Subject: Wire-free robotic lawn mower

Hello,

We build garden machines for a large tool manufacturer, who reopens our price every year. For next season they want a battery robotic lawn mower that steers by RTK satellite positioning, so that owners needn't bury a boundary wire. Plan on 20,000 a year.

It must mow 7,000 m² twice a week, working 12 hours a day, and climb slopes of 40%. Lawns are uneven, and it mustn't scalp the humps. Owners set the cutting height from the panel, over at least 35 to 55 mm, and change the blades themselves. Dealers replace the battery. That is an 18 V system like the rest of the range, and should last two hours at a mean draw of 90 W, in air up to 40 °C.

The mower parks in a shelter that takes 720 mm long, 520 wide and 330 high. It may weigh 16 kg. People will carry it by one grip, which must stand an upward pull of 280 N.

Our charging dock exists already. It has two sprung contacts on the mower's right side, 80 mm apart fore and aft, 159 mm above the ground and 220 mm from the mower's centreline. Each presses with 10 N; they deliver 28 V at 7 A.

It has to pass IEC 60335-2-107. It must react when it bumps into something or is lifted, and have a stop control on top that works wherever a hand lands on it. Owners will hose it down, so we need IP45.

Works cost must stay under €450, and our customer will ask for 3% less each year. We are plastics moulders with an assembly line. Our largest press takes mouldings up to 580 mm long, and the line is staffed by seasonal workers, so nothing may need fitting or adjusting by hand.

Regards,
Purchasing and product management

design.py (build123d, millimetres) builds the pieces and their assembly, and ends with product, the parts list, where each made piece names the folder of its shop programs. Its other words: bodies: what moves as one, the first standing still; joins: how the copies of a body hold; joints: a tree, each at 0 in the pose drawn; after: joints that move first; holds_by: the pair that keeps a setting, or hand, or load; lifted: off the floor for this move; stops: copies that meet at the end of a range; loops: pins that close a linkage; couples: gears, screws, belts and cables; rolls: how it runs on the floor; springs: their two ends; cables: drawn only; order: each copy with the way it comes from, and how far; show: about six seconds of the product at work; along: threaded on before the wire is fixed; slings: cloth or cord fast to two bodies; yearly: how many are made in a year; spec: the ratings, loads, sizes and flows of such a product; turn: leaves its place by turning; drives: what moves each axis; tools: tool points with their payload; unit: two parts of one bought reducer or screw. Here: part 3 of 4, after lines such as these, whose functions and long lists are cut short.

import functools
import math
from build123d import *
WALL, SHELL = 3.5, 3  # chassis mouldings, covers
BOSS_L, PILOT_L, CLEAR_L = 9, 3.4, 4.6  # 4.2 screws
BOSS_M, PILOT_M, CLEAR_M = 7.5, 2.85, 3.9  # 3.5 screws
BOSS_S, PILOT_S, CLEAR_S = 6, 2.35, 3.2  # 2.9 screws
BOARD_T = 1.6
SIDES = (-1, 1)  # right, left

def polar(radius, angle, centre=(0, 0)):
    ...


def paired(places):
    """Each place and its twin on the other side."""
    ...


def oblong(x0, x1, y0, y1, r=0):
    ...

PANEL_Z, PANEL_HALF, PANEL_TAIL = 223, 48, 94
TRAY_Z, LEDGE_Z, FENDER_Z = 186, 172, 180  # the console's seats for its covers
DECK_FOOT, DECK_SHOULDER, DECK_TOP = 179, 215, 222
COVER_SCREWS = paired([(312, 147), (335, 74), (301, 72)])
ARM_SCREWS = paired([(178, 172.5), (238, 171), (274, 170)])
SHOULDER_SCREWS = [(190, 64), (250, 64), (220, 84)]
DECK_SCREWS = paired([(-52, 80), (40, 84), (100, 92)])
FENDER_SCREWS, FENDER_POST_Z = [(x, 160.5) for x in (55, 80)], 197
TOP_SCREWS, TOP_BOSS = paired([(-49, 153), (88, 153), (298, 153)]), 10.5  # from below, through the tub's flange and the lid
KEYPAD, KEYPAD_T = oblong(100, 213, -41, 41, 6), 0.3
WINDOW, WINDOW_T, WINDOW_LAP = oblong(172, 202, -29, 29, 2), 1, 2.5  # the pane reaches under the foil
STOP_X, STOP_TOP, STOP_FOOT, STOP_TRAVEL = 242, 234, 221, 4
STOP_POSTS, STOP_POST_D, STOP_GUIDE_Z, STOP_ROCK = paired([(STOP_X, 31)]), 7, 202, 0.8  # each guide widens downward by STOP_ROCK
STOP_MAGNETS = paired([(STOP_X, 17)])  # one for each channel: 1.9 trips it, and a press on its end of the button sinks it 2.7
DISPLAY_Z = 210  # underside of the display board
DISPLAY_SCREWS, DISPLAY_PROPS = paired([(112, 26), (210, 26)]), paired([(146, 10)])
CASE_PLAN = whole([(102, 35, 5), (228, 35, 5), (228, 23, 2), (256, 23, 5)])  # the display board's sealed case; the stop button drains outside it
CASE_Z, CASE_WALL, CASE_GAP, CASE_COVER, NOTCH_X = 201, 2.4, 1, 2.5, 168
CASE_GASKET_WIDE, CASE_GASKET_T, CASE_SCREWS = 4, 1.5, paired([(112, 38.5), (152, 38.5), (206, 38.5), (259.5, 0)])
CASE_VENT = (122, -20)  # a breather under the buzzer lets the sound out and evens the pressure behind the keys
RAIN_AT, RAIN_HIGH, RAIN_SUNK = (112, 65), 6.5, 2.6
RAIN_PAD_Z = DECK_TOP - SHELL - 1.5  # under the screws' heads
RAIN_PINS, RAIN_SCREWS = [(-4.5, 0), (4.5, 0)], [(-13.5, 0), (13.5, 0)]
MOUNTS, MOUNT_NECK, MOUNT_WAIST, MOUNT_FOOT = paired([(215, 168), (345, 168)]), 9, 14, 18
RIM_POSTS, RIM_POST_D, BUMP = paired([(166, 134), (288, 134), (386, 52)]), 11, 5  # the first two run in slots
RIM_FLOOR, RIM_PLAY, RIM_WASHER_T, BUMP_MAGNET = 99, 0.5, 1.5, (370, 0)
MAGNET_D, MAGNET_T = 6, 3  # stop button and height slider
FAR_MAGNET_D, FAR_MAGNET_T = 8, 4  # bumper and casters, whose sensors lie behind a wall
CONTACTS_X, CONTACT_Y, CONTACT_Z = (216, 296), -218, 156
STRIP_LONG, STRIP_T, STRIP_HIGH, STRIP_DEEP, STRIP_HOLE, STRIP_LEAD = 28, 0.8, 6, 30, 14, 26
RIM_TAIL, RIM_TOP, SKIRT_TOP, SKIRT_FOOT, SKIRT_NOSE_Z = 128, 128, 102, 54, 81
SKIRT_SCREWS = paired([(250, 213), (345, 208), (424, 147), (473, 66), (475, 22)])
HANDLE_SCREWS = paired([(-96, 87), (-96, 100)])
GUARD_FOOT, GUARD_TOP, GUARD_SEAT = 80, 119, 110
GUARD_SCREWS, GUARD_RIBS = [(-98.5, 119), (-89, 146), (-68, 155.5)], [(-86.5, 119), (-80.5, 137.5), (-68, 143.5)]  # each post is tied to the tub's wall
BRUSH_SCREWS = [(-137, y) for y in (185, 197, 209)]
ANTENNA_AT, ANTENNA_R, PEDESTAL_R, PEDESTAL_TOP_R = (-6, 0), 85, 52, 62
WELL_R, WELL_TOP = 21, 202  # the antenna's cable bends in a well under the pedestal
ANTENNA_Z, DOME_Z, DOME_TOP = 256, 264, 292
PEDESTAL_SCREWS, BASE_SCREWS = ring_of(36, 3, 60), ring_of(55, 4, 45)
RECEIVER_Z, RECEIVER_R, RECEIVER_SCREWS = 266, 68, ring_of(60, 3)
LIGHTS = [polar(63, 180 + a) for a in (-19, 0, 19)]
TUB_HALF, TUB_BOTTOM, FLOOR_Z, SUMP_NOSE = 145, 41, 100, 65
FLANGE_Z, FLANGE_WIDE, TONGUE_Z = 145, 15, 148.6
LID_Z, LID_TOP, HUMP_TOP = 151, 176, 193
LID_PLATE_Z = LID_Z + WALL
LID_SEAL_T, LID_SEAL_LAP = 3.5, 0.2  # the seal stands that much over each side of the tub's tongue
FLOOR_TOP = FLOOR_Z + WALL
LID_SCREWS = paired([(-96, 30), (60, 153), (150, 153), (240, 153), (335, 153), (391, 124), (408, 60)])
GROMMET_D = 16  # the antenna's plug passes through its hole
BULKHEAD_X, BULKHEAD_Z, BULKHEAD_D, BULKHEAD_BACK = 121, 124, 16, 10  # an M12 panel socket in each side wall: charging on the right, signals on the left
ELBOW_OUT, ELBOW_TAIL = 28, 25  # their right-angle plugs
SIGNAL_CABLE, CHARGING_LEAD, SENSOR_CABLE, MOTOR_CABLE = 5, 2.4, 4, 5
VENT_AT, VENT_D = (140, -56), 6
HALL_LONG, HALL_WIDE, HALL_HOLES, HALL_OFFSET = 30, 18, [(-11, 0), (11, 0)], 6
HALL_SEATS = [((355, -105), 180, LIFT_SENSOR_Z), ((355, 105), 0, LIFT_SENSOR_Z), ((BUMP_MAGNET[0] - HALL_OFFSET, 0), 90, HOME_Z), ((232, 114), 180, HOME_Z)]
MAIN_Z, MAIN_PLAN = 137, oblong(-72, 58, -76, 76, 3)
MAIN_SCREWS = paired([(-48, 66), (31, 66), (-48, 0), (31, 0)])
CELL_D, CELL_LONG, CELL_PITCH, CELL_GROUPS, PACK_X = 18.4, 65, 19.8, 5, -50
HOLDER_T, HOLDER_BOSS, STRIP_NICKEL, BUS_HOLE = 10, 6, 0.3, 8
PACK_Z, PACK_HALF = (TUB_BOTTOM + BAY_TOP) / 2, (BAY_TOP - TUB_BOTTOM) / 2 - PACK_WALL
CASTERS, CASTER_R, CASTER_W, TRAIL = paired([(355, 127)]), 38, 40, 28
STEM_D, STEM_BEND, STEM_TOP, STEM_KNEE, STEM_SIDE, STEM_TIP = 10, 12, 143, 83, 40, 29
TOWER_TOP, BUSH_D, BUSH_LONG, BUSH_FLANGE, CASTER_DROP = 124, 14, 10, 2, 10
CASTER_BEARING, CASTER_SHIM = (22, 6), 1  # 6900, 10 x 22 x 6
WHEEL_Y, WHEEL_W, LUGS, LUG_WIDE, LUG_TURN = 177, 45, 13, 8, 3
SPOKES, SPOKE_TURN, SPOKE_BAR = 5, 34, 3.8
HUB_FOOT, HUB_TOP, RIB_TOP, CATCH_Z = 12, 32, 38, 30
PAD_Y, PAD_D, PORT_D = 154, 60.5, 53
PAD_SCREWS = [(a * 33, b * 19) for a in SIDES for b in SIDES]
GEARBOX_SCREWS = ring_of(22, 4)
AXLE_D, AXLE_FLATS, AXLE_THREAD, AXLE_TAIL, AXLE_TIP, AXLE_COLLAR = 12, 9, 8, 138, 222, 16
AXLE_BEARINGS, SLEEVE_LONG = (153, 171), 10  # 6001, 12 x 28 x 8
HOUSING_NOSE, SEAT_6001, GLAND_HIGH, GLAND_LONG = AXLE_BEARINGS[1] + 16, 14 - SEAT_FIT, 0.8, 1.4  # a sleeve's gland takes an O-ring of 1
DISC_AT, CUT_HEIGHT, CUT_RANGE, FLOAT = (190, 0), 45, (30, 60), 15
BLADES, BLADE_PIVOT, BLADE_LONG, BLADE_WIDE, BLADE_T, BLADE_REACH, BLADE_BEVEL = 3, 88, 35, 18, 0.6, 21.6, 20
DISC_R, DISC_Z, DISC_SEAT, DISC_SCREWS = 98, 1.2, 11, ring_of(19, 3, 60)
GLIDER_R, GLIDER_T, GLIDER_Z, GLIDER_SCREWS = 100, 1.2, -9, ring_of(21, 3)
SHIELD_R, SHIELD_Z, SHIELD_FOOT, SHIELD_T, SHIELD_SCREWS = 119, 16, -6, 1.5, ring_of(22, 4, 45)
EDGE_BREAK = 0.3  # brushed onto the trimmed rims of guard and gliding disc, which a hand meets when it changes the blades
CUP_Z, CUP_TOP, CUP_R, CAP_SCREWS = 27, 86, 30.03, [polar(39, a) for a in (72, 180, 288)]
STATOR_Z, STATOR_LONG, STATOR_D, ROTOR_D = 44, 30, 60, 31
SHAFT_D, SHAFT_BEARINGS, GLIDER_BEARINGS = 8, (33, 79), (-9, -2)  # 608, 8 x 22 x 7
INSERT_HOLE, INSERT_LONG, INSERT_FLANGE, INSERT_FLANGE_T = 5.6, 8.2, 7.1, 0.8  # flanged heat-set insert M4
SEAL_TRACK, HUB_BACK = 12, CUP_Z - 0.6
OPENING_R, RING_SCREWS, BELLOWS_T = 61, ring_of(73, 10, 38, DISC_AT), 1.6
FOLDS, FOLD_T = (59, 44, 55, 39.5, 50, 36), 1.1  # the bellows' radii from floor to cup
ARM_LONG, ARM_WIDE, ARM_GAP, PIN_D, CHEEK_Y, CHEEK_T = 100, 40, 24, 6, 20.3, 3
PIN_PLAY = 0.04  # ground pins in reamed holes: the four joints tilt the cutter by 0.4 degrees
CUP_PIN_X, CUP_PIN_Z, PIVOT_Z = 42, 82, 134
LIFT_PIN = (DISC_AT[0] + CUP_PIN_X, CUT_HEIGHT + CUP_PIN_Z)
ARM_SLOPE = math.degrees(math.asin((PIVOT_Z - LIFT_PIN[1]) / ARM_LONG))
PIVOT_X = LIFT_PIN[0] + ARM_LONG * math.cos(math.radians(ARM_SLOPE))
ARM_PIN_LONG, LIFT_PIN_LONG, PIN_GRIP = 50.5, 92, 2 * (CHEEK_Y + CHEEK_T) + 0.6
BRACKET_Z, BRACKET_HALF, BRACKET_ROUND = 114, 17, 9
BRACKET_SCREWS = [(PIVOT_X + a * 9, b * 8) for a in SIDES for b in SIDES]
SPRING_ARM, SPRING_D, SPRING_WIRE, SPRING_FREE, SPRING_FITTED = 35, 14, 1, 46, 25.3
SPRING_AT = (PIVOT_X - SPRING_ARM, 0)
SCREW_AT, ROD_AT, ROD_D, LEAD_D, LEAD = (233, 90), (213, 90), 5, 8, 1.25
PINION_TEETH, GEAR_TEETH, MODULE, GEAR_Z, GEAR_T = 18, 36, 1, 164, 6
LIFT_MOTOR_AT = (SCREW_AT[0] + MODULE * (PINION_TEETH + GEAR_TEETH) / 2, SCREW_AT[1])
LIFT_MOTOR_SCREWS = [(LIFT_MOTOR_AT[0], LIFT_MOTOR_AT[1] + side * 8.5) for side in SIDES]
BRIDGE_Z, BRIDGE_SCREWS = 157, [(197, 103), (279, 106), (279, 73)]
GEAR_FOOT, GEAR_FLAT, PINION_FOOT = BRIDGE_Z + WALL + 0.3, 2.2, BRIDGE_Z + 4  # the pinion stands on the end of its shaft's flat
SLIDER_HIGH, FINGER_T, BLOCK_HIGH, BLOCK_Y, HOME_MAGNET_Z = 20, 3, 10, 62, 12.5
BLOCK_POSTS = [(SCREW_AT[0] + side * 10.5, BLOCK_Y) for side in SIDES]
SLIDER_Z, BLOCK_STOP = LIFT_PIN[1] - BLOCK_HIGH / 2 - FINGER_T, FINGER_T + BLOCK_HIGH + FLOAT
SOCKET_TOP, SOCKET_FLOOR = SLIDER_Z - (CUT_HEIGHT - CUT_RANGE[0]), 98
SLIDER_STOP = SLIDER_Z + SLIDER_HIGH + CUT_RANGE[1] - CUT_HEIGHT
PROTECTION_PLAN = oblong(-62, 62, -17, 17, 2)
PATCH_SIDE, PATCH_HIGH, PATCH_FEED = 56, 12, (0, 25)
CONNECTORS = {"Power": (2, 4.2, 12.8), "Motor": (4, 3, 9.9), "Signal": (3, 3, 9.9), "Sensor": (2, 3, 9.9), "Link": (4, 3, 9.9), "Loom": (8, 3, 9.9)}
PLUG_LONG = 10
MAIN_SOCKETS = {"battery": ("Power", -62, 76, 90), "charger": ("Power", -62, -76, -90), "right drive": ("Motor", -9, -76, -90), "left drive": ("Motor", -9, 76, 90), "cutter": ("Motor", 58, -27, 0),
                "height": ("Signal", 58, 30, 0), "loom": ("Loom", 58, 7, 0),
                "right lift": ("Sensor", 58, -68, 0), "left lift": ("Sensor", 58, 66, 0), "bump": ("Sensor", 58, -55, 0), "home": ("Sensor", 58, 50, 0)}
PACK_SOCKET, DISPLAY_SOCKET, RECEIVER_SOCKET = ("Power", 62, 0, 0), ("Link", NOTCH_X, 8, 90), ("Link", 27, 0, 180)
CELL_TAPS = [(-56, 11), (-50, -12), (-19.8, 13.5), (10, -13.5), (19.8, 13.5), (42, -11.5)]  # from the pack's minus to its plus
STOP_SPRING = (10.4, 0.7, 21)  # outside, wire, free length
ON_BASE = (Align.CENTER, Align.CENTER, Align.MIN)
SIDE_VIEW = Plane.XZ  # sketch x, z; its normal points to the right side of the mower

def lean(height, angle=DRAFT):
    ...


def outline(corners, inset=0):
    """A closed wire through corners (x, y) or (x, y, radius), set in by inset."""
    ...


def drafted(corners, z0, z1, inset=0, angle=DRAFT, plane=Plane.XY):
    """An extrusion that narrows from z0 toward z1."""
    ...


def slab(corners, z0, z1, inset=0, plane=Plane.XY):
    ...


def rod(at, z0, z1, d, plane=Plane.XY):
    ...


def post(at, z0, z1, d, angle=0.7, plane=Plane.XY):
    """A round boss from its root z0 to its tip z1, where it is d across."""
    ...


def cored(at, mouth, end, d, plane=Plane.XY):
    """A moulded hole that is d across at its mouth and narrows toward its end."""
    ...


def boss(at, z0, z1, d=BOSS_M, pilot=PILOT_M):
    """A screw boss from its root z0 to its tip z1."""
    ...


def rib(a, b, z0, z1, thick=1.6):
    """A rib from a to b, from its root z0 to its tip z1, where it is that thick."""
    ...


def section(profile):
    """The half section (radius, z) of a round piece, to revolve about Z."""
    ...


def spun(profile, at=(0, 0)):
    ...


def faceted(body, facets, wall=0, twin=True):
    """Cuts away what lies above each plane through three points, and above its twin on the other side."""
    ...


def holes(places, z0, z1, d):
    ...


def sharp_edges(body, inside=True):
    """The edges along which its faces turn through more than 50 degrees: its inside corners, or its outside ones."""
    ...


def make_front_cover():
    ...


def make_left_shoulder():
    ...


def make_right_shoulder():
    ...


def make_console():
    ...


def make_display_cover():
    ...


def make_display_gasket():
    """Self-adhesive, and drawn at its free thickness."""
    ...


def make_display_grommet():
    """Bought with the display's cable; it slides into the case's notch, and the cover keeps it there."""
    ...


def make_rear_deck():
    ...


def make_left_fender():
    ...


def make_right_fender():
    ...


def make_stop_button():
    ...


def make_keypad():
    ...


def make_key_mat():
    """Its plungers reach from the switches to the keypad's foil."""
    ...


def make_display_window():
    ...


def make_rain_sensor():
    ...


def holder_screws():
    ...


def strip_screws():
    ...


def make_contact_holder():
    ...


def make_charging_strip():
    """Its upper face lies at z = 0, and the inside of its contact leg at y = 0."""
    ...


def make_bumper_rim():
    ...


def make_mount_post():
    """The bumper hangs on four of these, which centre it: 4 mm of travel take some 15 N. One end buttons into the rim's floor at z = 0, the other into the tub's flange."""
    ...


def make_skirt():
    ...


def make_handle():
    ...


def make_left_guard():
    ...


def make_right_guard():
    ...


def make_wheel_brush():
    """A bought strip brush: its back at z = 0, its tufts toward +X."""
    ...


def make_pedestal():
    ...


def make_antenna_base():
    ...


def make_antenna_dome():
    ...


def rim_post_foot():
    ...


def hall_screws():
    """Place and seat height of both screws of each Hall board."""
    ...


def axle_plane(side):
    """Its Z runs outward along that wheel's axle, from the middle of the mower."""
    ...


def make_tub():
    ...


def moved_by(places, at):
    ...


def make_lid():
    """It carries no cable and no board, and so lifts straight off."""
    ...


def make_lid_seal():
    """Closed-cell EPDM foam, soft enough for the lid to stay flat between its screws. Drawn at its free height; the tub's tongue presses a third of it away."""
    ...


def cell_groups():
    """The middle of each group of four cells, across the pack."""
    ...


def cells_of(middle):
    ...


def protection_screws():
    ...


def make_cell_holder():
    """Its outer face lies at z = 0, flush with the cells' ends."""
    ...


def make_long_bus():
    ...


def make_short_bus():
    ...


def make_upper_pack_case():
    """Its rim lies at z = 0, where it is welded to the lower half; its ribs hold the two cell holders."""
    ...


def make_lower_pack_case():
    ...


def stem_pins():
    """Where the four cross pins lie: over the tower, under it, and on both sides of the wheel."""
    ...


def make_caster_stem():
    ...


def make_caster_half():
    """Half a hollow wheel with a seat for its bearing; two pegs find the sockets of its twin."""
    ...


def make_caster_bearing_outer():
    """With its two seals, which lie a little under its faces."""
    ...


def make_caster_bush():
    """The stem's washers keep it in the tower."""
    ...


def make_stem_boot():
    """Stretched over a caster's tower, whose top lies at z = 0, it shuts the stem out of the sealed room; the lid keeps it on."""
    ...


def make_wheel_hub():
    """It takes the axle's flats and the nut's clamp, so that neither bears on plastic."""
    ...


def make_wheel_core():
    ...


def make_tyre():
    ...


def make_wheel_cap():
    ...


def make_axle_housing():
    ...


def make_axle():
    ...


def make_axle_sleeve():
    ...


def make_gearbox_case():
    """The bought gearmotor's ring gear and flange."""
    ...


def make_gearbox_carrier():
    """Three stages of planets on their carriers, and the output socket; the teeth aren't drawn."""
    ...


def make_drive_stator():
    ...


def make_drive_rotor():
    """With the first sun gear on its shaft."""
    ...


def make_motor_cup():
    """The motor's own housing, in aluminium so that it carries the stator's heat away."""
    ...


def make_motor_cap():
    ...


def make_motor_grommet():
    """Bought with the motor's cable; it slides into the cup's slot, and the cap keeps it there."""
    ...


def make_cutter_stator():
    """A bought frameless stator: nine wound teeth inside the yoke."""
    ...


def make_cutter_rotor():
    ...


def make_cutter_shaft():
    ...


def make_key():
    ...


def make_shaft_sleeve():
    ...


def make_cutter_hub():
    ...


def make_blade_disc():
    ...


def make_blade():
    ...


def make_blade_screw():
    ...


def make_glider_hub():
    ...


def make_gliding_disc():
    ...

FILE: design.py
def guard_form(wall):
    """The room under the guard's upper face, or under the one that much below it. The step near its middle presses the bellows' lip to the cup."""
    lip, foot = CUP_Z - BELLOWS_T + 0.3, SHIELD_FOOT - 20
    half = [(26.2, CUP_Z, 3 * SHIELD_T), (28.2, lip, 2 * SHIELD_T), (41, lip, 6), (54, SHIELD_Z, 4.5), (SHIELD_R - 0.6, SHIELD_Z, 7.5), (SHIELD_R + 0.6, foot)]
    across = SIDE_VIEW * Face(outline([(-r, *rest) for r, *rest in half[::-1]] + half, wall))
    return Solid.revolve(across.split(Plane.YZ, Keep.TOP).face(), 360, Axis.Z)


def guard_holes():
    return [((0, 0), 21.2), *((at, CLEAR_M) for at in SHIELD_SCREWS)]


def make_blade_guard():
    """Screwed metal to metal on the cup's floor, it is the motor's heat sink in the blades' draught: 1.3 K/W."""
    rim = [(-130, SHIELD_FOOT), (23, SHIELD_FOOT, 10), (60, 6, 10), (130, 6)]  # the grass comes in at the front
    with BuildPart() as guard:
        add(guard_form(0) & slab([*rim, (130, CUP_Z + 1), (-130, CUP_Z + 1)], -130, 130, plane=SIDE_VIEW))
        add(guard_form(SHIELD_T), mode=Mode.SUBTRACT)
        chamfer(sharp_edges(guard.part, inside=False), EDGE_BREAK)
        add([rod(at, SHIELD_Z, CUP_Z, d) for at, d in guard_holes()], mode=Mode.SUBTRACT)
    return guard.part


def bellows_face():
    """Its inner face, from the rim at the tub's floor to the hole under the cup."""
    top = FLOOR_Z - CUT_HEIGHT
    return [(OPENING_R + 7, top), *((r, top + (CUP_Z - top) * k / (len(FOLDS) - 1)) for k, r in enumerate(FOLDS)), (29, CUP_Z)]


def make_bellows():
    """Five thin folds of EPDM, 40 Shore A, so that the cutter's weight draws it out to the lowest setting; its two flanges are thicker."""
    rim, *folds, hole = bellows_face()
    across = FOLD_T / math.sin(math.atan2(folds[0][1] - folds[1][1], folds[0][0] - folds[1][0]))
    outer = [(r + across, z) for r, z in folds[1:-1]]
    with BuildPart() as bellows:
        revolve(section([rim, *folds, hole, (hole[0], CUP_Z - BELLOWS_T), (FOLDS[-1], CUP_Z - BELLOWS_T), *outer[::-1], (FOLDS[0], rim[1] - BELLOWS_T), (rim[0], rim[1] - BELLOWS_T)]), Axis.Z)
    return bellows.part


def make_clamp_ring():
    """A channel, so that it stays flat between its screws."""
    face, inner, outer = FLOOR_Z - BELLOWS_T + 0.3, OPENING_R, OPENING_R + 18.5
    under, foot = face - SHELL, face - SHELL - 3.5
    with BuildPart() as ring:
        add(spun([(inner, face), (outer, face), (outer - 0.1, foot), (outer - 2.2, foot), (outer - 2.3, under), (inner + 2.5, under), (inner + 2.4, foot), (inner + 0.1, foot)], DISC_AT))
        add(holes(RING_SCREWS, face, FLOOR_Z, 8))  # limit the squeeze
        add([cored(at, under, FLOOR_Z, CLEAR_M + 0.1) for at in RING_SCREWS], mode=Mode.SUBTRACT)
    return ring.part


# ---------------------------------------------------------------- Parallel arms and height drive


def arm_eyes():
    return [(0, 0), (ARM_LONG, 0)]


def plain_arm():
    """The arm as moulded, its eyes cored for the drill. They lie along Z; +Y is up in the mower."""
    half, eyes = ARM_WIDE / 2, arm_eyes()
    with BuildPart() as arm:
        for z in (-half, half):
            add([*(post(at, 0, z, 11.2, 1) for at in eyes), rib(*eyes, 0, z, 4)])
        add([drafted(plan, 0, z, 0, 2) for plan in (oblong(3.5, ARM_LONG - 3.5, 0, 4.2), oblong(SPRING_ARM - 5, SPRING_ARM + 5, -7, 0, 1)) for z in (-1.4, 1.4)])  # a rib, and the spring's tongue
        add([post(at, z, 0, PIN_D - 0.8, 0.55) for at in eyes for z in (-half, half)], mode=Mode.SUBTRACT)
    return arm.part


def make_lift_arm():
    with BuildPart() as arm:
        add(plain_arm())
        add(holes(arm_eyes(), -ARM_WIDE / 2, ARM_WIDE / 2, PIN_D), mode=Mode.SUBTRACT)
    return arm.part


def pin_profile(length, d=PIN_D - PIN_PLAY):
    """From under the head; a DIN 6799 clip of size 5 sits behind the far cheek."""
    r, groove = d / 2, PIN_GRIP
    return [(0, -2), (4.2, -2), (4.5, -1.7), (4.5, 0), (r, 0), (r, groove), (2.5, groove), (2.5, groove + 0.75), (r, groove + 0.75), (r, length - 0.5), (r - 0.5, length), (0, length)]


def make_arm_pin():
    with BuildPart() as pin:
        revolve(section(pin_profile(ARM_PIN_LONG)), Axis.Z)
    return pin.part


def make_lift_pin():
    with BuildPart() as pin:
        revolve(section(pin_profile(LIFT_PIN_LONG)), Axis.Z)
    return pin.part


def bracket_top():
    return PIVOT_Z + ARM_GAP + 9 - BRACKET_Z


def make_pivot_bracket():
    """Stands on z = 0, with the arms' pins in the plane x = 0."""
    outer, top = CHEEK_Y + CHEEK_T, bracket_top()
    with BuildPart() as bracket:
        add(slab([(-outer, top), (-outer, 0, 2 * CHEEK_T), (outer, 0, 2 * CHEEK_T), (outer, top), (CHEEK_Y, top), (CHEEK_Y, CHEEK_T, CHEEK_T), (-CHEEK_Y, CHEEK_T, CHEEK_T), (-CHEEK_Y, top)],
                 -BRACKET_HALF, BRACKET_HALF, plane=Plane.YZ))
        fillet(bracket.edges().filter_by(Axis.Y).group_by(Axis.Z)[-1], BRACKET_ROUND)
        add([rod((0, PIVOT_Z - BRACKET_Z + k * ARM_GAP), -30, 30, PIN_D, SIDE_VIEW) for k in (0, 1)] + holes(moved_by(BRACKET_SCREWS, (-PIVOT_X, 0)), 0, CHEEK_T, CLEAR_L), mode=Mode.SUBTRACT)
    return bracket.part


def slider_magnet():
    return SCREW_AT[0], SCREW_AT[1] + 18


def make_height_slider():
    """Stands on z = 0; its finger carries the float block, which can rise on the two posts."""
    (x, y), magnet = SCREW_AT, slider_magnet()
    with BuildPart() as slider:
        add([post(SCREW_AT, 0, SLIDER_HIGH, 14), post(ROD_AT, 0, SLIDER_HIGH, 10), rib(ROD_AT, SCREW_AT, 0, SLIDER_HIGH - 1, 2.5)])
        add([drafted([(x - 16, BLOCK_Y - 6, 5), (x + 16, BLOCK_Y - 6, 5), (x + 16, BLOCK_Y + 8, 5), (x + 5, y - 3), (x - 16, y - 3)], 0, FINGER_T), *(boss(at, FINGER_T, BLOCK_STOP, STOP_POST_D) for at in BLOCK_POSTS)])
        add([faceted(rib((at, BLOCK_Y + 8), (at, end), 0, 16, 2), [((0, BLOCK_Y + 8, 5), (9, BLOCK_Y + 8, 5), (0, y - 6, 16))], twin=False) for at, end in ((x, y - 5), (x - 11, y))])
        add([rib(SCREW_AT, magnet, 0, 15, 2.5) - slab([(y + 7.5, -1), (y + 30, -1), (y + 30, 11), (y + 12, 11)], x - 5, x + 5, plane=Plane.YZ), post(magnet, 11, HOME_MAGNET_Z + MAGNET_T, 9.5)])
        add([rod(SCREW_AT, 0, SLIDER_HIGH, LEAD_D), post(ROD_AT, 0, SLIDER_HIGH, ROD_D + 0.3, 0.55), rod(magnet, HOME_MAGNET_Z, SLIDER_HIGH, MAGNET_D - 0.1)], mode=Mode.SUBTRACT)
    return slider.part


def plain_block():
    """The float block without its slot, which a slide forms."""
    x = SCREW_AT[0]
    with BuildPart() as block:
        add(drafted(oblong(x - 16.5, x + 16.5, BLOCK_Y - 6, BLOCK_Y + 6, 5.5), 0, BLOCK_HIGH, 0, 0.6))
        add([cored(at, 0, BLOCK_HIGH, STOP_POST_D + 0.9) for at in BLOCK_POSTS], mode=Mode.SUBTRACT)
    return block.part


def block_slot(reach):
    """The lift pin moves along it as the arms swing."""
    with BuildPart() as slot:
        with BuildSketch(SIDE_VIEW.offset(-BLOCK_Y - 6)), Locations((SCREW_AT[0], BLOCK_HIGH / 2)):
            SlotCenterToCenter(3.4, PIN_D + 0.2)
        extrude(amount=reach)
    return slot.part


def make_float_block():
    with BuildPart() as block:
        add(plain_block())
        add(block_slot(12), mode=Mode.SUBTRACT)
    return block.part


def lead_screw_profile():
    foot, r, low, high, top = SOCKET_FLOOR, LEAD_D / 2, SOCKET_TOP + 0.2, SLIDER_STOP - 0.2, GEAR_Z + GEAR_T
    return [(0, foot), (ROD_D / 2 - 0.5, foot), (ROD_D / 2, foot + 0.5), (ROD_D / 2, low), (r - 0.8, low), (r, low + 0.8), (r, high - 0.8), (r - 0.8, high), (3, high), (3, top - 0.5), (2.5, top), (0, top)]


def make_lead_screw():
    with BuildPart() as screw:
        revolve(section(lead_screw_profile()), Axis.Z)
        add(slab(oblong(-4, 4, GEAR_FLAT, 4), GEAR_FOOT, GEAR_Z + GEAR_T), mode=Mode.SUBTRACT)  # the gear's flat
    return screw.part


def make_height_bridge():
    top = BRIDGE_Z + WALL
    with BuildPart() as bridge:
        add(slab([(191, 83, 5), (240, 77, 20), (268, 67, 10), (285, 67, 6), (285, 112, 6), (191, 109, 6)], BRIDGE_Z, top))
        add([post(at, BRIDGE_Z, SLIDER_STOP, 11, 2) for at in (SCREW_AT, ROD_AT)])  # the slider's upper stop
        add([*holes(BRIDGE_SCREWS, BRIDGE_Z, top, CLEAR_S), *holes(LIFT_MOTOR_SCREWS, BRIDGE_Z, top, 3.3), rod(LIFT_MOTOR_AT, BRIDGE_Z, top, 7.2),
             rod(SCREW_AT, SLIDER_STOP, top, 6.2), rod(ROD_AT, SLIDER_STOP, BRIDGE_Z + 1, ROD_D + 0.1)], mode=Mode.SUBTRACT)
    return bridge.part


def gear_outline(teeth):
    """Involute teeth at 20 degrees, thinned for a moulded pair's backlash; one points along +X."""
    pitch, pressure = MODULE * teeth / 2, math.radians(20)
    base, tip, root = pitch * math.cos(pressure), pitch + MODULE, pitch - 1.25 * MODULE
    involute = lambda r: math.tan(a := math.acos(min(base / r, 1))) - a
    half = lambda r: math.degrees((math.pi * MODULE / 2 - 0.15) / (2 * pitch) + involute(pitch) - involute(r))
    start = max(base, root + 0.3)
    radii, edges = (start, (start + tip) / 2, tip), []
    for k in range(teeth):
        middle, step = 360 * k / teeth, 360 / teeth
        rising, falling = ([polar(r, middle + side * half(r)) for r in radii] for side in SIDES)
        feet = [polar(root, middle + a) for a in (-half(start) - 0.1, half(start) + 0.1, step - half(start) - 0.1)]
        edges += [Edge.make_line(feet[0], rising[0]), Edge.make_three_point_arc(*rising), Edge.make_line(rising[-1], falling[-1]),
                  Edge.make_three_point_arc(*falling[::-1]), Edge.make_line(falling[0], feet[1]), Edge.make_line(feet[1], feet[2])]
    return Face(Wire(edges))


def flatted(d, flat, z0, z1):
    """A round of d with one flat, that far from its axis toward +Y."""
    return rod((0, 0), z0, z1, d) - slab(oblong(-d, d, flat, d), z0, z1)


def make_height_gear():
    with BuildPart() as gear:
        extrude(gear_outline(GEAR_TEETH), GEAR_T, dir=(0, 0, 1))
        add(post((0, 0), GEAR_T, SHELL, 29, 2) - post((0, 0), SHELL, GEAR_T, 11, 2), mode=Mode.SUBTRACT)
        add(post((0, 0), 0, GEAR_FOOT - GEAR_Z, 11, 2))
        add([flatted(5.92, GEAR_FLAT - 0.04, -5, GEAR_T), post((0, 0), GEAR_FOOT - GEAR_Z, GEAR_FOOT - GEAR_Z + 1.5, 6, 20)], mode=Mode.SUBTRACT)
    return gear.part

def make_height_pinion():
    with BuildPart() as pinion:
        extrude(gear_outline(PINION_TEETH), GEAR_T, dir=(0, 0, 1))
        add(post((0, 0), GEAR_T, SHELL, 11.5, 2) - post((0, 0), SHELL, GEAR_T, 8, 2), mode=Mode.SUBTRACT)
        add(post((0, 0), 0, PINION_FOOT - GEAR_Z, 8, 2))
        add(flatted(3.92, 1.46, PINION_FOOT - GEAR_Z, GEAR_T), mode=Mode.SUBTRACT)
    return pinion.part


def make_height_motor():
    """A bought 25 mm gearmotor, its face at z = 0."""
    with BuildPart() as motor:
        add([rod((0, 0), -21, 0, 25), rod((0, 0), -46, -21, 24.4), rod((0, 0), -51, -46, 21), rod((0, 0), 0, 2.5, 7)])
        add([rod((0, 0), -10, 2.5, 4.05), *holes([(0, -8.5), (0, 8.5)], -5, 0, 3)], mode=Mode.SUBTRACT)
    return motor.part


def make_height_motor_shaft():
    with BuildPart() as shaft:
        add([rod((0, 0), -10, PINION_FOOT - BRIDGE_Z, 4), flatted(4, 1.5, PINION_FOOT - BRIDGE_Z, GEAR_Z + GEAR_T - BRIDGE_Z)])
    return shaft.part


# ---------------------------------------------------------------- Boards, springs and standard parts


def socket_holes(kind, x, y, turn):
    """For a socket's pegs, and for the heavy pins of a power socket."""
    poles, pitch, _ = CONNECTORS[kind]
    pegs = [(-6.6, 0)] if kind == "Power" else paired([(-4.6, (poles - 1) * pitch / 2 - 2.14 if poles > 3 else 0)])
    heavy = paired([(-13.9, 2.1), (-19.4, 2.1)]) if kind == "Power" else []
    return [Pos(x, y) * Rot(0, 0, turn) * hole for hole in holes(pegs, 0, BOARD_T, 3) + holes(heavy, 0, BOARD_T, 1.8)]


def bare_board(face, screws, sockets=(), heavy_leads=()):
    with BuildPart() as board:
        extrude(face, BOARD_T, dir=(0, 0, 1))
        add([*holes(screws, 0, BOARD_T, CLEAR_S), *holes(heavy_leads, 0, BOARD_T, 3), *(hole for socket in sockets for hole in socket_holes(*socket))], mode=Mode.SUBTRACT)
    return board.part


def make_main_board():
    return bare_board(Face(outline(MAIN_PLAN)), MAIN_SCREWS, MAIN_SOCKETS.values())


def make_display_board():
    return bare_board(Face(outline(CASE_PLAN, CASE_WALL + 0.6)), DISPLAY_SCREWS, [DISPLAY_SOCKET])


def make_hall_board():
    return bare_board(Face(outline(oblong(-HALL_LONG / 2, HALL_LONG / 2, -HALL_WIDE / 2, HALL_WIDE / 2, 2))), HALL_HOLES)


def make_protection_board():
    return bare_board(Face(outline(PROTECTION_PLAN)), protection_screws(), [PACK_SOCKET], CELL_TAPS[::CELL_GROUPS])


def make_receiver_board():
    return bare_board(Face(Wire.make_circle(RECEIVER_R)), RECEIVER_SCREWS, [RECEIVER_SOCKET])


def connector_size(kind):
    """Half the width, height and depth of a socket."""
    poles, pitch, depth = CONNECTORS[kind]
    return poles * pitch / 2 + 1.3, 2 * pitch + 1.4, depth


def make_socket(kind):
    """Stands on z = 0, its mouth at x = 0 and facing +X; the plug's latch hooks behind the ramp on its roof."""
    half, high, depth = connector_size(kind)
    with BuildPart() as socket:
        add([slab(oblong(-depth, 0, -half, half), 0, high), slab([(-3.5, high), (-1, high), (-3.5, high + 1)], -1.5, 1.5, plane=SIDE_VIEW)])
        add(slab(plug_nose(kind), -7, 0, -0.1, Plane.YZ), mode=Mode.SUBTRACT)
    return socket.part


def plug_nose(kind):
    """Its cut corner keys the plug."""
    half, high, _ = connector_size(kind)
    return [(1 - half, 1), (half - 2.2, 1), (half - 1, 2.2), (half - 1, high - 1), (1 - half, high - 1)]


def make_plug(kind):
    half, high, _ = connector_size(kind)
    latch = [(5, high - 1), (7, high - 1), (7, high + 2.2), (-5.5, high + 2.2), (-5.5, high + 1.2), (-3.6, high + 0.4), (-3.6, high + 1.2), (5, high + 1.2)]
    with BuildPart() as plug:
        add([slab(plug_nose(kind), -6.5, 0, plane=Plane.YZ), slab(oblong(0, PLUG_LONG, 0.3 - half, half - 0.3), 0.3, high - 0.3), slab(latch, -2, 2, plane=SIDE_VIEW)])
    return plug.part


def make_ring(bore, outside, high):
    """A washer, a bearing's ring, or a coil spring at its fitted length."""
    with BuildPart() as ring:
        Cylinder(outside / 2, high, align=ON_BASE)
        Hole(bore / 2)
    return ring.part


def make_deck_spring():
    return make_ring(SPRING_D - 2 * SPRING_WIRE, SPRING_D, SPRING_FITTED)


def stop_spring_length():
    return STOP_TOP - SHELL - STOP_FOOT + STOP_TRAVEL


def make_stop_spring():
    return make_ring(STOP_SPRING[0] - 2 * STOP_SPRING[1], STOP_SPRING[0], stop_spring_length())


def make_tapping_screw(d, length):
    r, head, high = d / 2, 0.95 * d, 0.83 * d
    with BuildPart() as screw:
        revolve(section([(0, -length), (0.1 * d, -length), (r, 0.8 * d - length), (r, 0), (head, 0), (head, 0.58 * high), (0.62 * d, high), (0, high)]), Axis.Z)
        with BuildSketch(Plane.XY.offset(high)):
            RegularPolygon(0.42 * d, 6)
        extrude(amount=-0.54 * high, mode=Mode.SUBTRACT)
    return screw.part


def make_machine_screw(d, length, head, high, crown):
    with BuildPart() as screw:
        revolve(section([(0, -length), (0.39 * d, -length), (d / 2, 0.12 * d - length), (d / 2, 0), (head / 2, 0), (head / 2, high - crown), (head / 2 - crown, high), (0, high)]), Axis.Z)
        with BuildSketch(Plane.XY.offset(high)):
            RegularPolygon(0.38 * d, 6)
        extrude(amount=-0.55 * high, mode=Mode.SUBTRACT)
    return screw.part


def make_wheel_nut():
    with BuildPart() as nut:
        with BuildSketch():
            RegularPolygon(6.5, 6, major_radius=False)
        extrude(amount=6.8)
        add(spun([(0, 6.8), (6.1, 6.8), (5.2, 9.2), (0, 9.2)]))
        Hole(AXLE_THREAD / 2)
    return nut.part


def make_insert():
    """Melted in from below, its flange flush with the disc: the blade screw's shoulder tightens on brass. Its knurl, 6.3 across, is drawn at the hole's size"""
    with BuildPart() as insert:
        add([rod((0, 0), 0, INSERT_LONG, INSERT_HOLE), rod((0, 0), 0, INSERT_FLANGE_T, INSERT_FLANGE)])
        Hole(2)
    return insert.part


def make_circlip():
    with BuildPart() as clip:
        add(make_ring(5, 11, 0.7))
        add(slab(oblong(0, 6, -2.05, 2.05), 0, 0.7), mode=Mode.SUBTRACT)
    return clip.part


def make_o_ring(bore, cord):
    with BuildPart() as ring:
        Torus((bore + cord) / 2, cord / 2)
    return ring.part


def make_lip_seal(bore, outside, high):
    r, big = bore / 2, outside / 2
    with BuildPart() as seal:
        revolve(section([(r + 0.6, 0), (big, 0), (big, high), (big - 1.3, high), (big - 1.3, 1.3), (r + 1.8, 1.3), (r + 1.4, high - 1), (r, high - 1), (r, high - 2)]), Axis.Z)
    return seal.part


def make_round(d, long):
    """A pin, a magnet or a light pipe."""
    with BuildPart() as pin:
        Cylinder(d / 2, long, align=ON_BASE)
        chamfer(pin.edges().filter_by(GeomType.CIRCLE), min(0.1 * d, 0.1 * long) * 0.8)
    return pin.part


def make_cell():
    r = CELL_D / 2
    with BuildPart() as cell:
        revolve(section([(0, 0), (r - 0.4, 0), (r, 0.5), (r, CELL_LONG - 1.7), (r - 0.4, CELL_LONG - 1.2), (3.3, CELL_LONG - 1.2), (3.3, CELL_LONG), (0, CELL_LONG)]), Axis.Z)
    return cell.part


def make_antenna_grommet():
    """Moulded onto its cable and a little larger than its hole in the pedestal's well, whose upper face lies at z = 0."""
    r = GROMMET_D / 2
    with BuildPart() as grommet:
        revolve(section([(0, -WALL - 2), (r - 0.5, -WALL - 2), (r + 1.2, -WALL), (r + 0.3, -WALL), (r + 0.3, 0), (r + 2.5, 0), (r + 2, 2), (0, 2)]), Axis.Z)
        add(rod((0, 0), -WALL - 2, 2, SIGNAL_CABLE), mode=Mode.SUBTRACT)
    return grommet.part


def make_bulkhead_socket():
    """An M12 panel socket to IEC 61076-2; its flange lies on z = 0, and holds an O-ring 17 x 1.5."""
    r = BULKHEAD_D / 2
    with BuildPart() as socket:
        revolve(section([(0, -BULKHEAD_BACK), (r - 0.5, -BULKHEAD_BACK), (r, 0.5 - BULKHEAD_BACK), (r, 0), (r + 0.3, 0), (r + 0.3, 1.15), (r + 2.4, 1.15), (r + 2.4, 0), (r + 3.2, 0), (r + 3.2, 3.5),
                         (6, 3.5), (6, 12.5), (5.5, 13), (0, 13)]), Axis.Z)
    return socket.part


def make_bulkhead_nut():
    with BuildPart() as nut:
        with BuildSketch():
            RegularPolygon(9.5, 6, major_radius=False, rotation=30)
        extrude(amount=3)
        Hole(BULKHEAD_D / 2)
    return nut.part


def make_elbow_plug():
    """A right-angle M12 plug in its socket's coordinates, moulded onto its cables; the knurled nut that turns is drawn as one with it"""
    with BuildPart() as plug:
        revolve(section([(6, 5), (7.5, 5), (7.5, 17), (6.5, 17.5), (7, 19), (7, ELBOW_OUT + 8, 2), (0, ELBOW_OUT + 8), (0, 13), (6, 13)]), Axis.Z)
        add(rod((0, ELBOW_OUT), 0, ELBOW_TAIL, 12.5, Plane.YZ))
    return plug.part


def make_breather():
    with BuildPart() as vent:
        revolve(section([(1.5, -WALL - 2), (2.7, -WALL - 2), (3.4, -WALL), (3, -WALL), (3, 0), (6.5, 0), (6.5, 2.5), (5, 3.5), (0, 3.5), (0, 2.5), (1.5, 2.5)]), Axis.Z)
    return vent.part


def make_display():
    """A bought graphic module with its backlight."""
    with BuildPart() as display:
        add(slab(WINDOW, 0, PANEL_Z - SHELL - 0.3 - DISPLAY_Z - BOARD_T, -0.5))
    return display.part


def make_patch_antenna():
    with BuildPart() as patch:
        for side, z0, z1 in ((PATCH_SIDE, 0, 7), (PATCH_SIDE - 14, 7, PATCH_HIGH)):
            add(slab(oblong(-side / 2, side / 2, -side / 2, side / 2, 4), z0, z1))
    return patch.part


# ---------------------------------------------------------------- Assembly

OVER = Rot(180, 0, 0)


def from_above(places, z):
    return [Pos(*at, z) for at in places]


def from_below(places, z):
    return [Pos(*at, z) * OVER for at in places]


def sockets():
    """Each socket's board, kind and place."""
    facing = lambda kind, x, y, turn: Pos(x, y) * Rot(0, 0, turn)
    found = {name: ("Main board-1", socket[0], Pos(0, 0, MAIN_Z + BOARD_T) * facing(*socket)) for name, socket in MAIN_SOCKETS.items()}
    found["pack"] = "Protection board-1", PACK_SOCKET[0], pack_end(1) * Pos(0, 0, HOLDER_BOSS + BOARD_T) * facing(*PACK_SOCKET)
    found["keys"] = "Display board-1", DISPLAY_SOCKET[0], Pos(0, 0, DISPLAY_Z) * facing(*DISPLAY_SOCKET) * OVER
    found["receiver"] = "Receiver board-1", RECEIVER_SOCKET[0], Pos(*ANTENNA_AT, RECEIVER_Z) * facing(*RECEIVER_SOCKET) * OVER
    return found


def connector_places(kind):
    return [place for _, k, place in sockets().values() if k == kind]


def connector(name, half):
    """The copy that is that connector's socket or plug."""
    kind = sockets()[name][1]
    return f"{kind} {half}-{[n for n, (_, k, _) in sockets().items() if k == kind].index(name) + 1}"


def pack_end(way):
    """The battery's front (1) or rear (-1) face."""
    return Plane((PACK_X + CELL_LONG * (way > 0), 0, PACK_Z), x_dir=(0, way, 0), z_dir=(way, 0, 0)).location


def hall_places():
    """The bump sensor's board lies face down over its magnet."""
    return [Pos(*at, z) * Rot(0, 0, turn) * (Pos(0, 0, BOARD_T) * OVER if k == 2 else Pos()) for k, (at, turn, z) in enumerate(HALL_SEATS)]


def bulkhead(side):
    """On the outside of the tub's wall, which leans; its Z points outward."""
    return Plane((BULKHEAD_X, side * (TUB_HALF - lean(TONGUE_Z - BULKHEAD_Z)), BULKHEAD_Z), x_dir=(1, 0, 0), z_dir=(0, side, -lean(1))).location


def named(piece, *numbers):
    """Copies 1 to n of a piece, or those from one number to another."""
    first, last = numbers if len(numbers) == 2 else (1, numbers[0])
    return [f"{piece}-{k}" for k in range(first, last + 1)]


if __name__ == "__main__":
    tapping = functools.cache(make_tapping_screw)
    axles = [axle_plane(side).location for side in SIDES]
    wheels = [axle * Pos(0, 0, WHEEL_Y) for axle in axles]
    tyres = [wheel * Rot(0, 0, -side * LUG_TURN) for side, wheel in zip(SIDES, wheels)]
    caps = [wheel * Rot(0, 0, -side * SPOKE_TURN) for side, wheel in zip(SIDES, wheels)]
    shafts = [axle * Rot(0, 0, -side * SPOKE_TURN) for side, axle in zip(SIDES, axles)]
    casters = [Pos(*at) for at in CASTERS]
    caster_axles = [caster * Pos(-TRAIL, 0, CASTER_R) * Rot(90, 0, 0) for caster in casters]
    cutter, antenna = Pos(*DISC_AT, CUT_HEIGHT), Pos(*ANTENNA_AT)
    blades = [cutter * Rot(0, 0, 360 * k / BLADES) * Pos(BLADE_PIVOT, 0, 0) for k in range(BLADES)]
    arms = [Pos(PIVOT_X, 0, PIVOT_Z + k * ARM_GAP) * Rot(0, -ARM_SLOPE, 0) * Rot(90, 0, 0) * Rot(0, 180, 0) for k in (0, 1)]
    pin_at = lambda x, z: Pos(x, -CHEEK_Y - CHEEK_T, z) * Rot(-90, 0, 0)
    pins = [pin_at(*LIFT_PIN), pin_at(LIFT_PIN[0], LIFT_PIN[1] + ARM_GAP), pin_at(PIVOT_X, PIVOT_Z), pin_at(PIVOT_X, PIVOT_Z + ARM_GAP)]
    pack_front, pack_rear, sensors = pack_end(1), pack_end(-1), hall_places()
    cells = [pack_front * Pos(*at, 0) * (OVER if k % 2 else Pos(0, 0, -CELL_LONG)) for k, middle in enumerate(cell_groups()) for at in cells_of(middle)]
    plain_arm_screws = [at for at in ARM_SCREWS if at not in holder_screws()]
    light_top = DOME_TOP - 5.8

    core, tyre, cap, housing, axle, sleeve = make_wheel_core(), make_tyre(), make_wheel_cap(), make_axle_housing(), make_axle(), make_axle_sleeve()
    stator, rotor, case, carrier = make_drive_stator(), make_drive_rotor(), make_gearbox_case(), make_gearbox_carrier()
    stem, half, bush, arm, arm_pin, circlip = make_caster_stem(), make_caster_half(), make_caster_bush(), make_lift_arm(), make_arm_pin(), make_circlip()
    blade, blade_screw, cell, holder, long_bus, short_bus = make_blade(), make_blade_screw(), make_cell(), make_cell_holder(), make_long_bus(), make_short_bus()
    mount, strip, hall, brush, boot, stop_spring = make_mount_post(), make_charging_strip(), make_hall_board(), make_wheel_brush(), make_stem_boot(), make_stop_spring()
    inner_6001, outer_6001, inner_608, outer_608 = make_ring(12, 17.1, 8), make_ring(17.7, 28, 8), make_ring(8, 12.5, 7), make_ring(13.1, 22, 7)
    washer_10, washer_8, washer_4, bonded_seal, wheel_nut, insert = make_ring(10.5, 20, 2), make_ring(8.4, 16, 1.6), make_ring(4.3, 9, 0.8), make_ring(4.1, 7.2, 1), make_wheel_nut(), make_insert()
    axle_seal, port_ring, magnet, cross_pin = make_lip_seal(16, 28.1, 7), make_o_ring(55, 1.5), make_round(MAGNET_D, MAGNET_T), make_round(3, 16)
    m4x14, m4x10, m3x8 = make_machine_screw(4, 14, 7, 4, 0.4), make_machine_screw(4, 10, 7, 4, 0.4), make_machine_screw(3, 8, 5.6, 2.4, 1.2)
    electrode, light_pipe, far_magnet, axle_ring = make_round(3, 10), make_round(3, 15), make_round(FAR_MAGNET_D, FAR_MAGNET_T), make_o_ring(AXLE_D, 1)
    hub, inner_6900, outer_6900, shim = make_wheel_hub(), make_ring(STEM_D, 13.8, CASTER_BEARING[1]), make_caster_bearing_outer(), make_ring(STEM_D + 0.1, 16, CASTER_SHIM)
    rim_washer, wide_washer, bulkhead_ring, bulkhead_nut = make_ring(5.3, 30, RIM_WASHER_T), make_ring(4.3, 12, 1), make_o_ring(BULKHEAD_D + 1, 1.5), make_bulkhead_nut()
    caster_bearings = [at * Pos(0, 0, z) for at in caster_axles for z in (CASTER_W / 2 - CASTER_BEARING[1], -CASTER_W / 2)]
    breather, socket, plug = make_breather(), functools.cache(make_socket), functools.cache(make_plug)

    assembly = Compound(children=[
        Pos() * make_tub(),  # Tub-1
        Pos() * make_lid(),  # Lid-1
        Pos(0, 0, LID_Z - LID_SEAL_T) * make_lid_seal(),  # Lid seal-1
        Pos() * make_bumper_rim(),  # Bumper rim-1
        Pos() * make_skirt(),  # Skirt-1
        Pos() * make_handle(),  # Handle-1
        Pos() * make_right_guard(),  # Right guard-1
        Pos() * make_left_guard(),  # Left guard-1
        *[Pos(*at, GUARD_FOOT) * brush for at in paired(BRUSH_SCREWS[1:2])],  # Wheel brush
        bulkhead(-1) * make_bulkhead_socket(),  # Charging socket-1
        bulkhead(1) * make_bulkhead_socket(),  # Top socket-1
        *[bulkhead(side) * Pos(0, 0, 0.58) * bulkhead_ring for side in SIDES],  # Bulkhead O-ring
        *[bulkhead(side) * Pos(0, 0, -WALL) * OVER * bulkhead_nut for side in SIDES],  # Bulkhead nut
        bulkhead(-1) * make_elbow_plug(),  # Charging plug-1
        bulkhead(1) * make_elbow_plug(),  # Top plug-1
        *[at * breather for at in from_above([VENT_AT], LID_TOP) + from_below([CASE_VENT], CASE_Z - CASE_GAP - CASE_COVER)],  # Breather
        *[at * tapping(4.2, 19) for at in from_above(LID_SCREWS, LID_PLATE_Z)],  # Lid screw
        *[at * tapping(4.2, 19) for at in from_above(HANDLE_SCREWS, LID_PLATE_Z + WALL)],  # Handle screw
        *[at * mount for at in from_above(MOUNTS, RIM_FLOOR)],  # Mount post
        Pos(*BUMP_MAGNET, RIM_FLOOR - FAR_MAGNET_T) * far_magnet,  # Bump magnet-1
        *[at * rim_washer for at in from_below(RIM_POSTS, rim_post_foot())],  # Rim washer
        *[at * tapping(4.2, 13) for at in from_below(RIM_POSTS, rim_post_foot() - RIM_WASHER_T)],  # Rim screw
        *[at * tapping(3.5, 13) for at in from_below(SKIRT_SCREWS, SKIRT_TOP - WALL)],  # Skirt screw
        *[at * tapping(3.5, 13) for at in from_below(paired(GUARD_SCREWS), GUARD_SEAT - WALL)],  # Guard screw
        *[at * tapping(4.2, 19) for at in from_below(paired(BRUSH_SCREWS), GUARD_FOOT - 6)],  # Brush screw

        Pos() * make_console(),  # Console-1
        Pos() * make_front_cover(),  # Front cover-1
        Pos() * make_rear_deck(),  # Rear deck-1
        Pos() * make_right_shoulder(),  # Right shoulder-1
        Pos() * make_left_shoulder(),  # Left shoulder-1
        Pos() * make_right_fender(),  # Right fender-1
        Pos() * make_left_fender(),  # Left fender-1
        Pos(0, 0, PANEL_Z - KEYPAD_T) * make_keypad(),  # Keypad-1
        Pos(0, 0, PANEL_Z - KEYPAD_T - WINDOW_T) * make_display_window(),  # Display window-1
        Pos() * make_key_mat(),  # Key mat-1
        Pos(0, 0, DISPLAY_Z) * make_display_board(),  # Display board-1
        Pos(0, 0, DISPLAY_Z + BOARD_T) * make_display(),  # Display-1
        Pos() * make_stop_button(),  # Stop button-1
        *[at * stop_spring for at in from_above(STOP_POSTS, STOP_FOOT - STOP_TRAVEL)],  # Stop spring
        *[at * wide_washer for at in from_below(STOP_POSTS, STOP_GUIDE_Z)],  # Stop washer
        *[at * tapping(3.5, 10) for at in from_below(STOP_POSTS, STOP_GUIDE_Z - 1)],  # Stop screw
        *[at * magnet for at in from_above(STOP_MAGNETS, STOP_FOOT + 0.5)],  # Stop magnet
        Pos(*RAIN_AT, DECK_TOP) * make_rain_sensor(),  # Rain sensor-1
        *[at * electrode for at in from_above(moved_by(RAIN_PINS, RAIN_AT), DECK_TOP + RAIN_HIGH - 9.5)],  # Rain electrode
        Pos() * make_contact_holder(),  # Contact holder-1
        *[Pos(x, CONTACT_Y - STRIP_T, CONTACT_Z) * strip for x in CONTACTS_X],  # Charging strip
        *[at * tapping(3.5, 10) for at in from_below(COVER_SCREWS, TRAY_Z - SHELL) + from_below(plain_arm_screws, LEDGE_Z - SHELL)],  # Cover screw
        *[at * tapping(3.5, 13) for at in from_below(holder_screws(), LEDGE_Z - SHELL - 2)],  # Holder screw
        *[at * tapping(4.2, 13) for at in from_below(paired(SHOULDER_SCREWS), TRAY_Z - SHELL)],  # Shoulder screw
        *[at * tapping(3.5, 13) for at in from_below(DECK_SCREWS, TRAY_Z - SHELL)],  # Deck screw
        *[at * tapping(3.5, 13) for at in from_below(paired(FENDER_SCREWS), FENDER_POST_Z - SHELL)],  # Fender screw
        *[at * tapping(3.5, 10) for at in from_below(strip_screws(), CONTACT_Z - STRIP_T)],  # Strip screw
        *[at * tapping(2.9, 9.5) for at in from_below(DISPLAY_SCREWS, DISPLAY_Z)],  # Display screw
        *[at * tapping(2.9, 8) for at in from_below(moved_by(RAIN_SCREWS, RAIN_AT), RAIN_PAD_Z)],  # Rain screw
        Pos() * make_display_grommet(),  # Display grommet-1
        Pos(0, 0, CASE_Z - CASE_GAP) * make_display_gasket(),  # Display gasket-1
        Pos() * make_display_cover(),  # Display cover-1
        *[at * tapping(2.9, 13) for at in from_below(CASE_SCREWS, CASE_Z - CASE_GAP - CASE_COVER)],  # Display cover screw
        *[at * tapping(4.2, 25) for at in from_below(TOP_SCREWS, FLANGE_Z - WALL)],  # Top screw

        antenna * make_pedestal(),  # Pedestal-1
        antenna * Pos(0, 0, WELL_TOP) * make_antenna_grommet(),  # Antenna grommet-1
        antenna * make_antenna_base(),  # Antenna base-1
        antenna * Pos(0, 0, ANTENNA_Z + 0.58) * make_o_ring(118, 1.5),  # Base O-ring-1
        antenna * Pos(0, 0, DOME_Z + 6) * make_o_ring(158, 3),  # Dome O-ring-1
        antenna * make_antenna_dome(),  # Antenna dome-1
        antenna * Pos(0, 0, RECEIVER_Z) * make_receiver_board(),  # Receiver board-1
        antenna * Pos(0, 0, RECEIVER_Z + BOARD_T) * make_patch_antenna(),  # Patch antenna-1
        *[antenna * at * light_pipe for at in from_below(LIGHTS, light_top)],  # Light pipe
        *[antenna * at * tapping(4.2, 13) for at in from_below(PEDESTAL_SCREWS, TRAY_Z - SHELL)],  # Pedestal screw
        *[antenna * at * tapping(3.5, 10) for at in from_above(BASE_SCREWS, ANTENNA_Z + SHELL)],  # Base screw
        *[antenna * at * tapping(2.9, 8) for at in from_above(RECEIVER_SCREWS, RECEIVER_Z + BOARD_T)],  # Receiver screw

        *[at * hub for at in caps],  # Wheel hub
        *[at * core for at in caps],  # Wheel core
        *[at * tyre for at in tyres],  # Tyre
        *[at * cap for at in caps],  # Wheel cap
        *[at * Pos(0, 0, HUB_TOP) * washer_8 for at in wheels],  # Wheel washer
        *[at * Pos(0, 0, HUB_TOP + 1.6) * wheel_nut for at in wheels],  # Wheel nut
        *[at * axle for at in shafts],  # Axle
        *[at * housing for at in axles],  # Axle housing
        *[at * Pos(0, 0, y + 8) * sleeve for at in axles for y in AXLE_BEARINGS],  # Axle sleeve
        *[at * Pos(0, 0, AXLE_BEARINGS[1] + 8 + GLAND_LONG / 2) * axle_ring for at in axles],  # Axle O-ring
        *[at * Pos(0, 0, y) * inner_6001 for at in axles for y in AXLE_BEARINGS],  # Axle bearing inner
        *[at * Pos(0, 0, y) * outer_6001 for at in axles for y in AXLE_BEARINGS],  # Axle bearing outer
        *[at * Pos(0, 0, AXLE_BEARINGS[1] + 15.5) * OVER * axle_seal for at in axles],  # Axle seal
        *[at * Pos(0, 0, PAD_Y + 0.58) * port_ring for at in axles],  # Housing O-ring
        *[at * case for at in axles],  # Gearbox case
        *[at * carrier for at in shafts],  # Gearbox carrier
        *[at * stator for at in axles],  # Drive stator
        *[at * rotor for at in shafts],  # Drive rotor
        *[at * place * bonded_seal for at in axles for place in from_above(GEARBOX_SCREWS, PAD_Y + 4)],  # Sealing washer
        *[at * place * m4x14 for at in axles for place in from_above(GEARBOX_SCREWS, PAD_Y + 5)],  # Gearbox screw
        *[at * place * tapping(4.2, 13) for at in axles for place in from_above(PAD_SCREWS, PAD_Y + 4)],  # Housing screw

        *[at * stem for at in casters],  # Caster stem
        *[at * turn * half for at in caster_axles for turn in (Pos(), OVER * Rot(0, 0, 90))],  # Caster half
        *[at * place * bush for at in casters for place in (Pos(0, 0, FLOOR_Z), Pos(0, 0, TOWER_TOP) * OVER)],  # Caster bush
        *[at * Pos(0, 0, z) * washer_10 for at in casters for z in (TOWER_TOP + BUSH_FLANGE, FLOOR_Z - BUSH_FLANGE - 2)],  # Stem washer
        *[at * inner_6900 for at in caster_bearings],  # Caster bearing inner
        *[at * outer_6900 for at in caster_bearings],  # Caster bearing outer
        *[at * Pos(0, 0, z) * shim for at in caster_axles for z in (-CASTER_W / 2 - CASTER_SHIM - 0.3, CASTER_W / 2 + 0.3)],  # Caster washer
        *[at * Pos(*place) * Rot(0, 90, 0) * Pos(0, 0, -8) * cross_pin for at in casters for place in stem_pins()],  # Cross pin
        *[at * Pos(0, 0, STEM_TOP) * far_magnet for at in casters],  # Lift magnet
        *[at * Pos(0, 0, TOWER_TOP) * boot for at in casters],  # Stem boot

        cutter * make_motor_cup(),  # Motor cup-1
        cutter * make_motor_cap(),  # Motor cap-1
        cutter * Pos(0, 0, STATOR_Z) * make_cutter_stator(),  # Cutter stator-1
        cutter * Pos(0, 0, STATOR_Z + 2) * make_cutter_rotor(),  # Cutter rotor-1
        cutter * make_cutter_shaft(),  # Cutter shaft-1
        *[cutter * Pos(0, 0, z) * inner_608 for z in SHAFT_BEARINGS + GLIDER_BEARINGS],  # Cutter bearing inner
        *[cutter * Pos(0, 0, z) * outer_608 for z in SHAFT_BEARINGS + GLIDER_BEARINGS],  # Cutter bearing outer
        cutter * Pos(0, 0, CUP_Z) * make_lip_seal(SEAL_TRACK, 22.1, 5),  # Cutter seal-1
        cutter * Pos(0, 0, SHAFT_BEARINGS[0]) * OVER * make_shaft_sleeve(),  # Shaft sleeve-1
        cutter * Pos(0, 0, SHAFT_BEARINGS[0] - GLAND_LONG / 2) * make_o_ring(SHAFT_D, 1),  # Shaft O-ring-1
        cutter * make_motor_grommet(),  # Motor grommet-1
        cutter * make_key(),  # Hub key-1
        cutter * make_cutter_hub(),  # Cutter hub-1
        cutter * make_blade_disc(),  # Blade disc-1
        *[at * blade for at in blades],  # Blade
        *[at * blade_screw for at in blades],  # Blade screw
        *[at * Pos(0, 0, DISC_Z) * insert for at in blades],  # Blade insert
        cutter * make_glider_hub(),  # Glider hub-1
        cutter * make_gliding_disc(),  # Gliding disc-1
        cutter * Pos(0, 0, GLIDER_Z - 1) * wide_washer,  # Shaft washer-1
        cutter * Pos(0, 0, GLIDER_Z - 1) * OVER * make_machine_screw(4, 10, 7.6, 2.2, 1.5),  # Shaft screw-1
        cutter * make_blade_guard(),  # Blade guard-1
        cutter * make_bellows(),  # Bellows-1
        Pos() * make_clamp_ring(),  # Clamp ring-1
        *[cutter * at * washer_4 for at in from_below(DISC_SCREWS, DISC_SEAT - WALL)],  # Disc washer
        *[cutter * at * m4x10 for at in from_below(DISC_SCREWS, DISC_SEAT - WALL - 0.8)],  # Disc screw
        *[cutter * at * tapping(3.5, 10) for at in from_below(GLIDER_SCREWS, GLIDER_Z - GLIDER_T)],  # Glider screw
        *[cutter * at * tapping(3.5, 10) for at in from_below(SHIELD_SCREWS, CUP_Z - SHIELD_T)],  # Blade guard screw
        *[cutter * at * tapping(3.5, 13) for at in from_above(CAP_SCREWS, CUP_TOP + SHELL)],  # Motor cap screw
        *[at * tapping(3.5, 13) for at in from_below(RING_SCREWS, FLOOR_Z - BELLOWS_T + 0.3 - SHELL)],  # Ring screw

        *[at * arm for at in arms],  # Lift arm
        pins[0] * make_lift_pin(),  # Lift pin-1
        *[at * arm_pin for at in pins[1:]],  # Arm pin
        *[at * Pos(0, 0, PIN_GRIP + 0.02) * Rot(0, 0, 90) * circlip for at in pins],  # Circlip

        Pos(PIVOT_X, 0, BRACKET_Z) * make_pivot_bracket(),  # Pivot bracket-1
        *[at * tapping(4.2, 13) for at in from_above(BRACKET_SCREWS, BRACKET_Z + CHEEK_T)],  # Bracket screw
        Pos(*SPRING_AT, FLOOR_TOP) * make_deck_spring(),  # Deck spring-1
        Pos(0, 0, SLIDER_Z) * make_height_slider(),  # Height slider-1
        Pos(0, 0, SLIDER_Z + FINGER_T) * make_float_block(),  # Float block-1
        *[at * washer_4 for at in from_above(BLOCK_POSTS, SLIDER_Z + BLOCK_STOP)],  # Float washer
        *[at * tapping(3.5, 10) for at in from_above(BLOCK_POSTS, SLIDER_Z + BLOCK_STOP + 0.8)],  # Float screw
        Pos(*slider_magnet(), SLIDER_Z + HOME_MAGNET_Z) * magnet,  # Home magnet-1
        Pos(*SCREW_AT) * make_lead_screw(),  # Lead screw-1
        Pos(*ROD_AT, SOCKET_FLOOR) * make_round(ROD_D, 60),  # Guide rod-1
        Pos() * make_height_bridge(),  # Height bridge-1
        Pos(*SCREW_AT, GEAR_Z) * make_height_gear(),  # Height gear-1
        Pos(*LIFT_MOTOR_AT, GEAR_Z) * Rot(0, 0, 180 / PINION_TEETH) * make_height_pinion(),  # Height pinion-1
        Pos(*LIFT_MOTOR_AT, BRIDGE_Z) * make_height_motor(),  # Height motor-1
        Pos(*LIFT_MOTOR_AT, BRIDGE_Z) * Rot(0, 0, 180 / PINION_TEETH) * make_height_motor_shaft(),  # Height motor shaft-1
        *[at * m3x8 for at in from_above(LIFT_MOTOR_SCREWS, BRIDGE_Z + WALL)],  # Height motor screw
        *[at * tapping(2.9, 9.5) for at in from_above(BRIDGE_SCREWS, BRIDGE_Z + WALL)],  # Bridge screw

        Pos(0, 0, MAIN_Z) * make_main_board(),  # Main board-1
        *[at * tapping(2.9, 9.5) for at in from_above(MAIN_SCREWS, MAIN_Z + BOARD_T)],  # Main board screw
        *[at * hall for at in sensors],  # Hall board
        *[Pos(*at, z + BOARD_T) * tapping(2.9, 8) for at, z in hall_screws()],  # Hall screw
        *[at * cell for at in cells],  # Cell
        *[at * holder for at in (pack_front, pack_rear)],  # Cell holder
        *[end * Pos(middle + CELL_PITCH, 0, 0) * long_bus for end in (pack_front, pack_rear) for middle in cell_groups()[:-1:2]],  # Long bus
        *[end * Pos(cell_groups()[-1], 0, 0) * short_bus for end in (pack_front, pack_rear)],  # Short bus
        pack_front * Pos(0, 0, HOLDER_BOSS) * make_protection_board(),  # Protection board-1
        *[pack_front * at * tapping(2.9, 8) for at in from_above(protection_screws(), HOLDER_BOSS + BOARD_T)],  # Protection screw
        Pos(0, 0, PACK_Z) * make_lower_pack_case(),  # Lower pack case-1
        Pos(0, 0, PACK_Z) * make_upper_pack_case(),  # Upper pack case-1
